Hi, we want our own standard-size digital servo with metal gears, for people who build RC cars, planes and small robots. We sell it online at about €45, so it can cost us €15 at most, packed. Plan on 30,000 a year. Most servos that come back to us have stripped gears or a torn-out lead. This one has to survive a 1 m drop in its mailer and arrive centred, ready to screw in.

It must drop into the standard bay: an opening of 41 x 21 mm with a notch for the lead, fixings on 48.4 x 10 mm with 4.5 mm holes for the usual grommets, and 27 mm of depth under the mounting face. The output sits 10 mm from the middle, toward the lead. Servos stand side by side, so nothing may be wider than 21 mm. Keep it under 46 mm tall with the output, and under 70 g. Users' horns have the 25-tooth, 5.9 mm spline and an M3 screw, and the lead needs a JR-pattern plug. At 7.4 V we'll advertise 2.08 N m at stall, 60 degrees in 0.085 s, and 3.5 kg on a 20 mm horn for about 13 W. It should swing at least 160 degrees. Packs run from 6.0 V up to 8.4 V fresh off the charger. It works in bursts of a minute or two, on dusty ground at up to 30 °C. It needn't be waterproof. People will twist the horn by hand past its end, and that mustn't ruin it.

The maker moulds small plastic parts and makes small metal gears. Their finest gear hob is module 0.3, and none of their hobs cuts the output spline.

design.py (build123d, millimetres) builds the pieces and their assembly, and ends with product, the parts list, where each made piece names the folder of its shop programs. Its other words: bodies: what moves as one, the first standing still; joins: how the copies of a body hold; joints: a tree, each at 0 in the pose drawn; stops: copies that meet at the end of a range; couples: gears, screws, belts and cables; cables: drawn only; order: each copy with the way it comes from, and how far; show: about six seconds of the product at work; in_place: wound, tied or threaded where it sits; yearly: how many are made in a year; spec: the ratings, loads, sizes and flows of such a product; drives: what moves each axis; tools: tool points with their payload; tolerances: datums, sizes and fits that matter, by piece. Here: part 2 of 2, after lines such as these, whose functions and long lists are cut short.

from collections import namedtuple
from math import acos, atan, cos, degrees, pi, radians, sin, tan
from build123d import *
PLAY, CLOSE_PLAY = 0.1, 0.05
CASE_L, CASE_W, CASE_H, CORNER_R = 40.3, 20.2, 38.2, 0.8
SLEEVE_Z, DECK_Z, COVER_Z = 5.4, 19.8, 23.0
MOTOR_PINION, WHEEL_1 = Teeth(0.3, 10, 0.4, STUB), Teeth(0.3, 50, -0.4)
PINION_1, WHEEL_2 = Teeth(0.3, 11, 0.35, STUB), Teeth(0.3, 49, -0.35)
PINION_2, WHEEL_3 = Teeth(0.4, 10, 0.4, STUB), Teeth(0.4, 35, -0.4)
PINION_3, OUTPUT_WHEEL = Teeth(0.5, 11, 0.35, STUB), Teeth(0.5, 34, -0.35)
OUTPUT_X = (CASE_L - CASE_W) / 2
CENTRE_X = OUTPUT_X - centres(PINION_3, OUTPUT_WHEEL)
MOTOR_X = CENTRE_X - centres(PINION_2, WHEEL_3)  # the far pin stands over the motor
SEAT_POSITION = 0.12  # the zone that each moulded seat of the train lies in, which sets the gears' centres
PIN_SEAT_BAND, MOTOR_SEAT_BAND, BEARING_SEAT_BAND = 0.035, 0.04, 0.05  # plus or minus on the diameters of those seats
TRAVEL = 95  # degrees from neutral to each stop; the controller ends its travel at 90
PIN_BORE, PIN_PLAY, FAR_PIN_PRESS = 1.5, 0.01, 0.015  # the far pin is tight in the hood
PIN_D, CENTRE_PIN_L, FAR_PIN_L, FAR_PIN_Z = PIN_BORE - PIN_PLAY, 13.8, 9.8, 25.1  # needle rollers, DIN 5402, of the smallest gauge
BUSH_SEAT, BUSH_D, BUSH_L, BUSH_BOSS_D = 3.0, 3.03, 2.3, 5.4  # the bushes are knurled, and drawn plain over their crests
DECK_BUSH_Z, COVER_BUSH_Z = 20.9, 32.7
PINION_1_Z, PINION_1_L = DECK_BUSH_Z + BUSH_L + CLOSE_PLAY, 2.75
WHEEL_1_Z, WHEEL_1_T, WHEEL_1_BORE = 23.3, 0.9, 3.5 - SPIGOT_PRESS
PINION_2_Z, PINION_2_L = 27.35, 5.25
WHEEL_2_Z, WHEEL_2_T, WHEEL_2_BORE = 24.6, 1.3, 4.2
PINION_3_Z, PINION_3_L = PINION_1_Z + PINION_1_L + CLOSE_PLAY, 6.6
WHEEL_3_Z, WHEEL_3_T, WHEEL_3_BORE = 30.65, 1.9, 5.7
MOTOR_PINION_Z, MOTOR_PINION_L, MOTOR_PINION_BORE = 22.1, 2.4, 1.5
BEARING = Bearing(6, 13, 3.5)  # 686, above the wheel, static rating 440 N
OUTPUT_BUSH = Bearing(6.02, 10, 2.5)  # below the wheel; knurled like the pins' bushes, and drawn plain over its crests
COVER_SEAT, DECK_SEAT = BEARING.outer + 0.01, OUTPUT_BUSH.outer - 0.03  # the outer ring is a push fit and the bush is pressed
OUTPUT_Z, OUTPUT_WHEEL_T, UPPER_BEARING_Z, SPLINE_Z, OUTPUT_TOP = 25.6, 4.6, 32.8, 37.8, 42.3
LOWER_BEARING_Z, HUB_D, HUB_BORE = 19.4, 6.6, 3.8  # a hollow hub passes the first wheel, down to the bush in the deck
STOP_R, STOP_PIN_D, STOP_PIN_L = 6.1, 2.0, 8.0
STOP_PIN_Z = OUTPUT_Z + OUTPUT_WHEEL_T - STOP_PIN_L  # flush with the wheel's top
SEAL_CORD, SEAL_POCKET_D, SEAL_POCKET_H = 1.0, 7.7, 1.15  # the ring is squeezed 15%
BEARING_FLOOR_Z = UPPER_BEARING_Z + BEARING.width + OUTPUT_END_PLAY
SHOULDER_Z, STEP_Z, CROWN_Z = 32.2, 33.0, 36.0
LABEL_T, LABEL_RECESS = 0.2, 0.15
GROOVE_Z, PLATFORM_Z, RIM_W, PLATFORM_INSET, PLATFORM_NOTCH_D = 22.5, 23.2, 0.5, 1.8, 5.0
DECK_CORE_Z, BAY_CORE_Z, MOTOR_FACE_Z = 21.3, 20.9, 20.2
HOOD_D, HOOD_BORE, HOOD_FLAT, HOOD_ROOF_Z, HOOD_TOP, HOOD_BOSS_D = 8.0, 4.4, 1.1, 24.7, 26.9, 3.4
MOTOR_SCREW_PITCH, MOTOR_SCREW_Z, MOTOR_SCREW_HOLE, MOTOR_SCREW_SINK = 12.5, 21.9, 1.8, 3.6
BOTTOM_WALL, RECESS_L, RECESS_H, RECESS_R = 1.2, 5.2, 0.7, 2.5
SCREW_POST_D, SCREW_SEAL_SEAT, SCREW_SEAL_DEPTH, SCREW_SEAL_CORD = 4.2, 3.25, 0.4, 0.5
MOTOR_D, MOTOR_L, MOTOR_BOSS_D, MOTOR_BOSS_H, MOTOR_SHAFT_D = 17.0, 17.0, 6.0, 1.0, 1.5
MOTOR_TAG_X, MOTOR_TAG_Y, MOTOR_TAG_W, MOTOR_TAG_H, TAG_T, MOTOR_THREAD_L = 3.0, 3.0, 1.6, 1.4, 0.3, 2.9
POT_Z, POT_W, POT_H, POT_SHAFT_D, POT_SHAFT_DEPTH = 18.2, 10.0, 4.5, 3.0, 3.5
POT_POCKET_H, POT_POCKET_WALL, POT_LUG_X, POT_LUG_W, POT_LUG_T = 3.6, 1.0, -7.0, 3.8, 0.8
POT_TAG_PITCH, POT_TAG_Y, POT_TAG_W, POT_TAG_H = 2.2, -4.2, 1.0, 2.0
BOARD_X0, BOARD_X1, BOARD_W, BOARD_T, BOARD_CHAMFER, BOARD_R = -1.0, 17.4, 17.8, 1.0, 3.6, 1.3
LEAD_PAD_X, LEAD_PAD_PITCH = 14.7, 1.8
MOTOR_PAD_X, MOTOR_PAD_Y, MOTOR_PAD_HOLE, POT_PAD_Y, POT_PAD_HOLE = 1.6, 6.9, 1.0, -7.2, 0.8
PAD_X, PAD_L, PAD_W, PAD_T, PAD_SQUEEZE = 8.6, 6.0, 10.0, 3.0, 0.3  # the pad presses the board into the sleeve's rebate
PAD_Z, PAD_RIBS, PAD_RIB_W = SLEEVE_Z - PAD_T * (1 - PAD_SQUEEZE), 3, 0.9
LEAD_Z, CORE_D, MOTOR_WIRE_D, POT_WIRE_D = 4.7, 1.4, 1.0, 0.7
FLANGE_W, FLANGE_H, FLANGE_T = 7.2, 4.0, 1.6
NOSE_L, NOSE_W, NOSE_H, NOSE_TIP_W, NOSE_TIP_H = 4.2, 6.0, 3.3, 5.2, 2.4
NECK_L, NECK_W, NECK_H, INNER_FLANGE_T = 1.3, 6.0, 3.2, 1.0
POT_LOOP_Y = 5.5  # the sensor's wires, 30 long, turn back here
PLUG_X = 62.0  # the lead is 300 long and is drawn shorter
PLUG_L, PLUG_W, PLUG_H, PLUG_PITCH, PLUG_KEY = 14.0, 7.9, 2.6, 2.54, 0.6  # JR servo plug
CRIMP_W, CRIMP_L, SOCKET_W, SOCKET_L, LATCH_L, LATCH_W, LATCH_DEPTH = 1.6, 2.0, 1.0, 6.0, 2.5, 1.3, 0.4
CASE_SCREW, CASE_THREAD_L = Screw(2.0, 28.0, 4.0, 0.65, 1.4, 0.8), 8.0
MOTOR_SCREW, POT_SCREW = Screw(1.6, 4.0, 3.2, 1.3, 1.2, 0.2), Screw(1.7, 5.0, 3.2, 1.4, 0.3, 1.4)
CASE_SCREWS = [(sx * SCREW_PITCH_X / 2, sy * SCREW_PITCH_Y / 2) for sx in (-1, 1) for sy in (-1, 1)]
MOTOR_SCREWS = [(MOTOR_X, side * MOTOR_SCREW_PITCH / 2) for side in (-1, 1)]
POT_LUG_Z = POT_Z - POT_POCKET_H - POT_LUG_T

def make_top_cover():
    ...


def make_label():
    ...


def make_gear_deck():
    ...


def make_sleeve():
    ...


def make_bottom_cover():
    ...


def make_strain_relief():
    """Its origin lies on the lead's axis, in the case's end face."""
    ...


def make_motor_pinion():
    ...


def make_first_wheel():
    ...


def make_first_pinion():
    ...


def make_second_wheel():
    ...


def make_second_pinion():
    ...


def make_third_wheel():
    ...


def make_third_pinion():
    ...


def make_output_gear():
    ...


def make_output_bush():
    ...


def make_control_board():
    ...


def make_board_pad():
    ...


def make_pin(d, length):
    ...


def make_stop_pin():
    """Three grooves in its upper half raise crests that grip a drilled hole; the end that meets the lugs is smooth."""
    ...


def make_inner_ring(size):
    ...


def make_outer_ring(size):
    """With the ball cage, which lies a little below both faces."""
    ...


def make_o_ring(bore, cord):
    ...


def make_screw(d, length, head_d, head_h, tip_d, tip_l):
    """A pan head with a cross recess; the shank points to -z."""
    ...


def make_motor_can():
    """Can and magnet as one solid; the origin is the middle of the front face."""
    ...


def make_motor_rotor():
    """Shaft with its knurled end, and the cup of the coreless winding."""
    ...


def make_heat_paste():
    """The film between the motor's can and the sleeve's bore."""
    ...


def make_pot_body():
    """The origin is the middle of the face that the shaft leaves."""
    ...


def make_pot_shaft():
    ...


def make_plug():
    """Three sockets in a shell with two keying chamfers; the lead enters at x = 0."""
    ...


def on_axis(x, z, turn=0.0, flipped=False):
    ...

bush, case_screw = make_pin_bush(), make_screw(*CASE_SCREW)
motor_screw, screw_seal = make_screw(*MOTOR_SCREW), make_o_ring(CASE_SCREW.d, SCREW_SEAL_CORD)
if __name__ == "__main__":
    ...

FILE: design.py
    assembly = Compound(children=[
        Location() * make_gear_deck(),  # Gear deck-1
        Location() * make_top_cover(),  # Top cover-1
        Location() * make_sleeve(),  # Sleeve-1
        Location() * make_bottom_cover(),  # Bottom cover-1
        Location((0, 0, CROWN_Z - LABEL_RECESS)) * make_label(),  # Label-1
        on_axis(CASE_L / 2, LEAD_Z) * make_strain_relief(),  # Strain relief-1
        on_axis(CENTRE_X, DECK_BUSH_Z) * bush,  # Pin bush-1
        *[on_axis(x, COVER_BUSH_Z) * bush for x in (CENTRE_X, MOTOR_X)],  # Pin bush
        on_axis(CENTRE_X, DECK_BUSH_Z) * make_pin(PIN_D, CENTRE_PIN_L),  # Centre pin-1
        on_axis(MOTOR_X, FAR_PIN_Z) * make_pin(PIN_D, FAR_PIN_L),  # Far pin-1
        on_axis(MOTOR_X, MOTOR_FACE_Z) * make_motor_can(),  # Motor can-1
        on_axis(MOTOR_X, MOTOR_FACE_Z) * make_motor_rotor(),  # Motor rotor-1
        on_axis(MOTOR_X, SLEEVE_Z) * make_heat_paste(),  # Heat paste-1
        on_axis(MOTOR_X, MOTOR_PINION_Z) * make_motor_pinion(),  # Motor pinion-1
        *[Location((x, y, MOTOR_SCREW_Z)) * motor_screw for x, y in MOTOR_SCREWS],  # Motor screw
        on_axis(CENTRE_X, WHEEL_1_Z, 180 / WHEEL_1.count) * make_first_wheel(),  # First wheel-1
        on_axis(CENTRE_X, PINION_1_Z) * make_first_pinion(),  # First pinion-1
        on_axis(MOTOR_X, WHEEL_2_Z) * make_second_wheel(),  # Second wheel-1
        on_axis(MOTOR_X, PINION_2_Z) * make_second_pinion(),  # Second pinion-1
        on_axis(CENTRE_X, WHEEL_3_Z) * make_third_wheel(),  # Third wheel-1
        on_axis(CENTRE_X, PINION_3_Z + PINION_3_L, 180, flipped=True) * make_third_pinion(),  # Third pinion-1
        on_axis(OUTPUT_X, OUTPUT_Z) * make_output_gear(),  # Output gear-1
        on_axis(OUTPUT_X + STOP_R, STOP_PIN_Z) * make_stop_pin(),  # Stop pin-1
        on_axis(OUTPUT_X, LOWER_BEARING_Z) * make_output_bush(),  # Output bush-1
        on_axis(OUTPUT_X, UPPER_BEARING_Z) * make_inner_ring(BEARING),  # Upper bearing inner ring-1
        on_axis(OUTPUT_X, UPPER_BEARING_Z) * make_outer_ring(BEARING),  # Upper bearing outer ring-1
        on_axis(OUTPUT_X, BEARING_FLOOR_Z + SEAL_POCKET_H / 2) * make_o_ring(BEARING.bore, SEAL_CORD),  # Shaft seal-1
        on_axis(OUTPUT_X, POT_Z) * make_pot_body(),  # Potentiometer body-1
        on_axis(OUTPUT_X, POT_Z) * make_pot_shaft(),  # Potentiometer shaft-1
        on_axis(OUTPUT_X + POT_LUG_X, POT_LUG_Z, flipped=True) * make_screw(*POT_SCREW),  # Potentiometer screw-1
        Location((0, 0, SLEEVE_Z)) * make_control_board(),  # Control board-1
        on_axis(PAD_X, PAD_Z) * make_board_pad(),  # Board pad-1
        *[Location((x, y, RECESS_H), (180, 0, 0)) * case_screw for x, y in CASE_SCREWS],  # Case screw
        *[Location((x, y, RECESS_H + SCREW_SEAL_DEPTH / 2)) * screw_seal for x, y in CASE_SCREWS],  # Screw seal
        Location((PLUG_X, 0, 0)) * make_plug(),  # Plug-1
    ])


def made(folder, material, finish):
    return {"folder": folder, "material": material, "finish": finish}


def bearing(name, grams):
    return {"bought": name, "material": "bearing steel 100Cr6", "finish": "polished steel", "grams": grams}


def hinge(name, moves, x, z, **more):
    return {"name": name, "type": "hinge", "on": "case", "moves": moves, "at": [x, 0, z], "axis": [0, 0, 1], **more}


def mesh(follows, drive, pinion, wheel, between):
    return {"follows": follows, "drive": drive, "ratio": -wheel.count / pinion.count, "between": between}


def gear_seats(face_z, *seats):
    """A moulding's seats as (x, z, diameter, band). The datums are the face that it stands on and the first seat, the centre pin's: every mesh has a gear on that pin."""
    features = [{"at": [x, d / 2, z], "size": [-band, band], "position": SEAT_POSITION} for x, z, d, band in seats]
    return {"datums": [[0, CASE_W / 2 - CORNER_R, face_z], features[0]["at"]], "features": features}


def wire(d, colour, *way):
    return {"d": d, "finish": f"{colour} plastic", "through": [["case", list(point), list(heading)] for point, heading in way]}


def lead_core(k, colour):
    """From its pad under the board, through the strain relief, to its socket in the plug."""
    y, along = k * CORE_D, (1, 0, 0)
    return wire(CORE_D, colour, ((LEAD_PAD_X, k * LEAD_PAD_PITCH, LEAD_Z), along), ((CASE_L / 2 - NECK_L - INNER_FLANGE_T, y, LEAD_Z), along),
                ((CASE_L / 2 + FLANGE_T + NOSE_L, y, LEAD_Z), along), ((PLUG_X - 14, y, CORE_D / 2), along), ((PLUG_X - 7, y, CORE_D / 2), along),
                ((PLUG_X, k * PLUG_PITCH, PLUG_H / 2), along), ((PLUG_X + CRIMP_L, k * PLUG_PITCH, PLUG_H / 2), along))


def motor_wire(side, colour):
    y, low, along = side * MOTOR_TAG_Y, MOTOR_FACE_Z - MOTOR_L - MOTOR_WIRE_D, (1, 0, 0)
    return wire(MOTOR_WIRE_D, colour, ((MOTOR_X + MOTOR_TAG_X, y, low), along), ((MOTOR_PAD_X - 3.2, side * (MOTOR_PAD_Y - 1.8), low), (2, side, 0)),
                ((MOTOR_PAD_X, side * MOTOR_PAD_Y, SLEEVE_Z + BOARD_T / 2), (0, 0, 1)))


def pot_wire(k, colour):
    """Folded once across the bay; drawn out, it lets the board lie 18 clear of the sleeve to be soldered."""
    x, bend, pad = OUTPUT_X + k * POT_TAG_PITCH, 3 * POT_WIRE_D, SLEEVE_Z + BOARD_T
    high, low, out, back, down = pad + 3 * bend, pad + bend, (0, 1, 0), (0, -1, 0), (0, 0, -1)
    return wire(POT_WIRE_D, colour, ((x, POT_TAG_Y, high), out), ((x, POT_LOOP_Y, high), out), ((x, POT_LOOP_Y + bend, low + bend), down),
                ((x, POT_LOOP_Y, low), back), ((x, POT_PAD_Y + bend, low), back), ((x, POT_PAD_Y, pad), down))


NYLON, GEAR_STEEL, BLACK = "PA6-GF30", "case-hardening steel 16MnCr5", "#1c1c1e plastic"
MOTOR = "coreless DC motor 1717, 7.4 V, rated 1.8 A, 30000 rpm, 14 mN m and 6 A at stall, knurled shaft 1.5"
POT = "servo potentiometer 5 kilohm, 220 degrees, split flatted shaft 3"
BALL_BEARING = "ball bearing 686, 6 x 13 x 3.5"
ABOVE, BELOW = {"from": [0, 0, 1], "travel": 45}, {"from": [0, 0, -1], "travel": 45}

product = {
    "name": "Standard digital metal-gear servo",
    "yearly": 30000,
    "pieces": {
        "Top cover": made("top_cover", NYLON, BLACK),
        "Gear deck": made("gear_deck", NYLON, BLACK),
        "Sleeve": made("sleeve", "aluminium 6063-T6", "#8a1428 anodised aluminium"),
        "Bottom cover": made("bottom_cover", NYLON, BLACK),
        "Label": made("label", "PET", "#f4583e plastic"),
        "Strain relief": made("strain_relief", "TPU", "black rubber"),  # a soft grade, which fuses with the lead's PVC
        "Pin bush": made("pin_bush", "brass C360", "brass"),
        "Output bush": made("output_bush", "brass C360", "brass"),
        "Motor pinion": made("motor_pinion", "brass C360", "brass"),
        "First wheel": made("first_wheel", "aluminium 7075-T6", "aluminium"),
        "First pinion": made("first_pinion", GEAR_STEEL, "steel"),
        "Second wheel": made("second_wheel", GEAR_STEEL, "steel"),
        "Second pinion": made("second_pinion", GEAR_STEEL, "steel"),
        "Third wheel": made("third_wheel", GEAR_STEEL, "steel"),
        "Third pinion": made("third_pinion", GEAR_STEEL, "steel"),
        # No hob here cuts the spline, so the output gear is moulded from powder (MIM-8620, its steel's like) and not turned
        "Output gear": made("output_gear", GEAR_STEEL, "steel"),
        "Control board": made("control_board", "FR4", "green"),
        "Board pad": made("board_pad", "foam", "dark grey foam"),
        "Centre pin": {"bought": f"hardened needle roller DIN 5402, {PIN_BORE} x {CENTRE_PIN_L}, gauge -8/-10", "material": "bearing steel 100Cr6", "finish": "polished steel"},
        "Far pin": {"bought": f"hardened needle roller DIN 5402, {PIN_BORE} x {FAR_PIN_L}, gauge -8/-10", "material": "bearing steel 100Cr6", "finish": "polished steel"},
        "Stop pin": {"bought": "half-length grooved pin DIN 1472, 2 x 8, hardened and tempered", "material": "alloy steel 42CrMo4", "finish": "steel"},
        # A bearing's balls are left out, and its cage is drawn on the outer ring
        "Upper bearing inner ring": bearing(BALL_BEARING, 0.6),
        "Upper bearing outer ring": bearing(BALL_BEARING, 1.3),
        # The seals keep grease in and dust out; the case's layers meet without gaskets, and it isn't waterproof
        "Shaft seal": {"bought": "ORING 6x1", "material": "rubber NBR", "finish": "black rubber"},
        "Screw seal": {"bought": "ORING 2x0.5", "material": "rubber NBR", "finish": "black rubber"},
        # Motor, potentiometer and plug are units of several materials; each piece names its main one
        "Motor can": {"bought": MOTOR, "material": "steel DC01", "finish": "zinc steel", "grams": 17.5,
                      "threads": [{"male": False, "d": MOTOR_SCREW.d, "pitch": 0.35, "from": [0, y, 0], "to": [0, y, -MOTOR_THREAD_L]} for _, y in MOTOR_SCREWS]},
        "Motor rotor": {"bought": MOTOR, "material": "copper", "finish": "copper", "grams": 2.3},
        "Heat paste": {"bought": "heat-conducting silicone paste, self-curing, 1 W/mK", "material": "silicone", "finish": "white rubber", "grams": 0.1},
        "Motor screw": {"bought": "ISO7045 M1.6x4"},  # set with thread locker
        "Potentiometer body": {"bought": POT, "material": "PBT-GF30", "finish": "black plastic", "grams": 0.9},
        "Potentiometer shaft": {"bought": POT, "material": "brass C360", "finish": "brass", "grams": 0.6},
        "Potentiometer screw": {"bought": "TAPPING 1.7x5"},
        "Case screw": {"bought": "thread-forming screw 2 x 28, wafer head 4, cross recess", "material": "cold-heading steel C10C", "finish": "zinc steel",
                       "threads": [{"male": True, "d": CASE_SCREW.d, "pitch": -0.6,
                                    "from": [0, 0, CASE_THREAD_L - CASE_SCREW.length], "to": [0, 0, -CASE_SCREW.length]}]},
        "Plug": {"bought": "JR servo plug, 3 sockets at 2.54, crimped on the 22 AWG supply lead", "material": "PA6", "finish": "black plastic", "grams": 0.5},
    },
    "bodies": {
        "case": ["Gear deck-1"],
        "output": ["Output gear-1", "Stop pin-1", "Upper bearing inner ring-1", "Potentiometer shaft-1"],
        "third gear": ["Third pinion-1", "Third wheel-1"],
        "second gear": ["Second pinion-1", "Second wheel-1"],
        "first gear": ["First pinion-1", "First wheel-1"],
        "rotor": ["Motor rotor-1", "Motor pinion-1"],
    },
    "joins": [
        ["Pin bush-1", "Gear deck-1", "press"], ["Pin bush-2", "Top cover-1", "press"], ["Pin bush-3", "Top cover-1", "press"],
        ["Motor pinion-1", "Motor rotor-1", "press"], ["First wheel-1", "First pinion-1", "press"],
        ["Second wheel-1", "Second pinion-1", "press"], ["Third wheel-1", "Third pinion-1", "press"], ["Stop pin-1", "Output gear-1", "press"],
        ["Far pin-1", "Gear deck-1", "press"], ["Output bush-1", "Gear deck-1", "press"],
        ["Potentiometer shaft-1", "Output gear-1", "press"],  # the split end only springs into the slot, and pulls out by hand
        ["Label-1", "Top cover-1", "glue"], ["Board pad-1", "Bottom cover-1", "glue"], ["Heat paste-1", "Sleeve-1", "glue"],
    ],
    "joints": [
        hinge("output", "output", OUTPUT_X, UPPER_BEARING_Z, range=[-TRAVEL, TRAVEL]),
        hinge("third gear", "third gear", CENTRE_X, WHEEL_3_Z),
        hinge("second gear", "second gear", MOTOR_X, PINION_2_Z),
        hinge("first gear", "first gear", CENTRE_X, WHEEL_1_Z),
        hinge("rotor", "rotor", MOTOR_X, MOTOR_FACE_Z),
    ],
    "stops": [{"joint": "output", "at": end, "between": ["Stop pin-1", "Gear deck-1"]} for end in (-TRAVEL, TRAVEL)],
    "couples": [
        mesh("third gear", "output", PINION_3, OUTPUT_WHEEL, ["Third pinion-1", "Output gear-1"]),
        mesh("second gear", "third gear", PINION_2, WHEEL_3, ["Second pinion-1", "Third wheel-1"]),
        mesh("first gear", "second gear", PINION_1, WHEEL_2, ["First pinion-1", "Second wheel-1"]),
        mesh("rotor", "first gear", MOTOR_PINION, WHEEL_1, ["Motor pinion-1", "First wheel-1"]),
    ],
    "tolerances": {
        "Gear deck": gear_seats(DECK_Z, (CENTRE_X, DECK_BUSH_Z + BUSH_L / 2, BUSH_SEAT, PIN_SEAT_BAND),
                                (OUTPUT_X, LOWER_BEARING_Z + OUTPUT_BUSH.width / 2, DECK_SEAT, BEARING_SEAT_BAND),
                                (MOTOR_X, (FAR_PIN_Z + HOOD_TOP) / 2, PIN_D - FAR_PIN_PRESS, PIN_SEAT_BAND),
                                (MOTOR_X, MOTOR_FACE_Z + MOTOR_BOSS_H / 2, MOTOR_BOSS_D + CLOSE_PLAY, MOTOR_SEAT_BAND)),
        "Top cover": gear_seats(GROOVE_Z, *[(x, COVER_BUSH_Z + BUSH_L / 2, BUSH_SEAT, PIN_SEAT_BAND) for x in (CENTRE_X, MOTOR_X)],
                                (OUTPUT_X, UPPER_BEARING_Z + BEARING.width / 2, COVER_SEAT, BEARING_SEAT_BAND)),
    },
    # Stall: bridge, shunt and lead leave the motor 5.5 A, and 12.8 mN m x 241 x 0.69 is 2.1 N m. Free: 28500 rpm / 241 is 60 degrees in 0.085 s.
    # Rated: a third of stall. Lifting that takes 1.8 A and makes 4 W, for some minutes from cold; holding it takes 1.2 A and 2 W,
    # which pass through the paste to the sleeve and leave the case about 35 K over the room. Neither is a rating for running without rest.
    "drives": [{"joint": "output", "by": ["Motor can-1", "Motor rotor-1"], "rated": 0.7, "peak": 2.08, "speed": 706, "brake": False}],
    "tools": [{"on": "Output gear-1", "at": [OUTPUT_X, 0, OUTPUT_TOP], "payload_kg": 3.5}],  # it hangs on a 20 mm horn, which is the user's; put on the axis
    # Supply rails and what they feed:
    #   VBAT, 6.0 to 7.4 V (8.4 at most), 1.8 A rated and 5.5 A at stall: from the host, which has the fuse, through the plug and the red and brown cores.
    #   +3V3, 10 mA: regulator U2 feeds the controller U1, the potentiometer and the thermistor.
    #   Motor: H-bridge Q1 to Q4 (12 A each) with its driver U3, through the red and black wires; it brakes between the 40 kHz pulses.
    #   Potentiometer: +3V3, wiper and ground through three wires; the wiper goes to the converter of U1.
    #   Command pulses, 2.4 V or more: orange core, through R1 to U1. There is no holding brake or stop button: the host cuts VBAT.
    # The wires are soldered at both ends, and the lead is crimped in the plug.
    # U1 reads the motor's current on the shunt R6 and the heat beside the motor on R9. Its program, which the shop doesn't make, has to
    # cut back to the rated current after one second of stall, further from 75 C, and at once if the wiper reads beyond the travel
    "cables": [
        lead_core(-1, "#5a3a32"), lead_core(0, "#e0303c"), lead_core(1, "#f58a3c"),
        motor_wire(1, "red"), motor_wire(-1, "black"),
        pot_wire(-1, "black"), pot_wire(0, "yellow"), pot_wire(1, "red"),
    ],
    "order": [
        {"put": ["Gear deck-1"]},
        {"put": ["Pin bush-1", "Far pin-1"], **ABOVE},  # pressed in while an anvil still reaches the deck's underside
        {"put": ["Output bush-1"], **ABOVE},
        {"put": ["Potentiometer body-1", "Potentiometer shaft-1"], **BELOW},  # with its three wires on its tags
        {"put": ["Potentiometer screw-1"], **BELOW},
        {"group": "motor", "steps": [{"put": ["Motor can-1", "Motor rotor-1"]}, {"put": ["Motor pinion-1"], **ABOVE}]},
        {"put": ["@motor"], **BELOW},
        {"put": ["Motor screw-1", "Motor screw-2"], **ABOVE},
        {"group": "first", "steps": [{"put": ["First wheel-1"]}, {"put": ["First pinion-1"], **ABOVE}]},
        {"put": ["@first"], "path": [[0.5, 0, 0], [0, 0, 20]]},  # down beside the hood, then under it into mesh
        {"put": ["Centre pin-1"], **ABOVE},
        {"group": "second", "steps": [{"put": ["Second wheel-1"]}, {"put": ["Second pinion-1"], **ABOVE}]},
        {"put": ["@second"], **ABOVE},
        {"group": "output", "steps": [{"put": ["Output gear-1"]}, {"put": ["Stop pin-1"], **ABOVE}]},
        {"put": ["@output"], **ABOVE},
        {"group": "third", "steps": [{"put": ["Third pinion-1"]}, {"put": ["Third wheel-1"], **ABOVE}]},
        {"put": ["@third"], **ABOVE},  # then the train is greased
        {"put": ["Upper bearing inner ring-1", "Upper bearing outer ring-1"], **ABOVE},  # slipped on
        {"put": ["Shaft seal-1"], **ABOVE},
        {"group": "cover", "steps": [{"put": ["Top cover-1"]}, {"put": ["Pin bush-2", "Pin bush-3"], **BELOW}]},
        {"put": ["@cover"], **ABOVE},
        {"put": ["Sleeve-1"], **BELOW},
        {"put": ["Heat paste-1"], "in_place": "poured"},  # spread in the sleeve's bore as that goes on
        # The lead and the motor's wires are soldered to the board on the bench, and the sensor's while it lies clear of the sleeve.
        # Once it is in, the motor's wires go to their tags, and U1 is programmed and set to neutral through the pad on its underside.
        {"put": ["Control board-1"], **BELOW},
        {"put": ["Strain relief-1"], **BELOW},  # it comes moulded on the lead
        {"group": "bottom", "steps": [{"put": ["Bottom cover-1"]}, {"put": ["Board pad-1"], **ABOVE}]},
        {"put": ["@bottom"], **BELOW},
        *[step for n in range(1, 5) for step in (
            {"group": f"screw {n}", "steps": [{"put": [f"Case screw-{n}"]}, {"put": [f"Screw seal-{n}"], **ABOVE}]},
            {"put": [f"@screw {n}"], **BELOW})],
        {"put": ["Label-1"], **ABOVE},
        {"put": ["Plug-1"], "from": [1, 0, 0], "travel": 20},  # it comes crimped on the lead
    ],
    "show": [
        {"move": {"output": 90}, "seconds": 1.2}, {"move": {"output": -90}, "seconds": 2.0}, {"move": {"output": 45}, "seconds": 1.2},
        {"move": {"output": -45}, "seconds": 0.9}, {"move": {"output": 0}, "seconds": 0.7},
    ],
    "spec": {"grams": 64, "size": [None, CASE_W, OUTPUT_TOP], "volts": 7.4, "watts": 13, "mates": [["Output gear-1", "M3"]],
             "loads": [{"joint": "output", "newton_metres": 2.08}]},
}
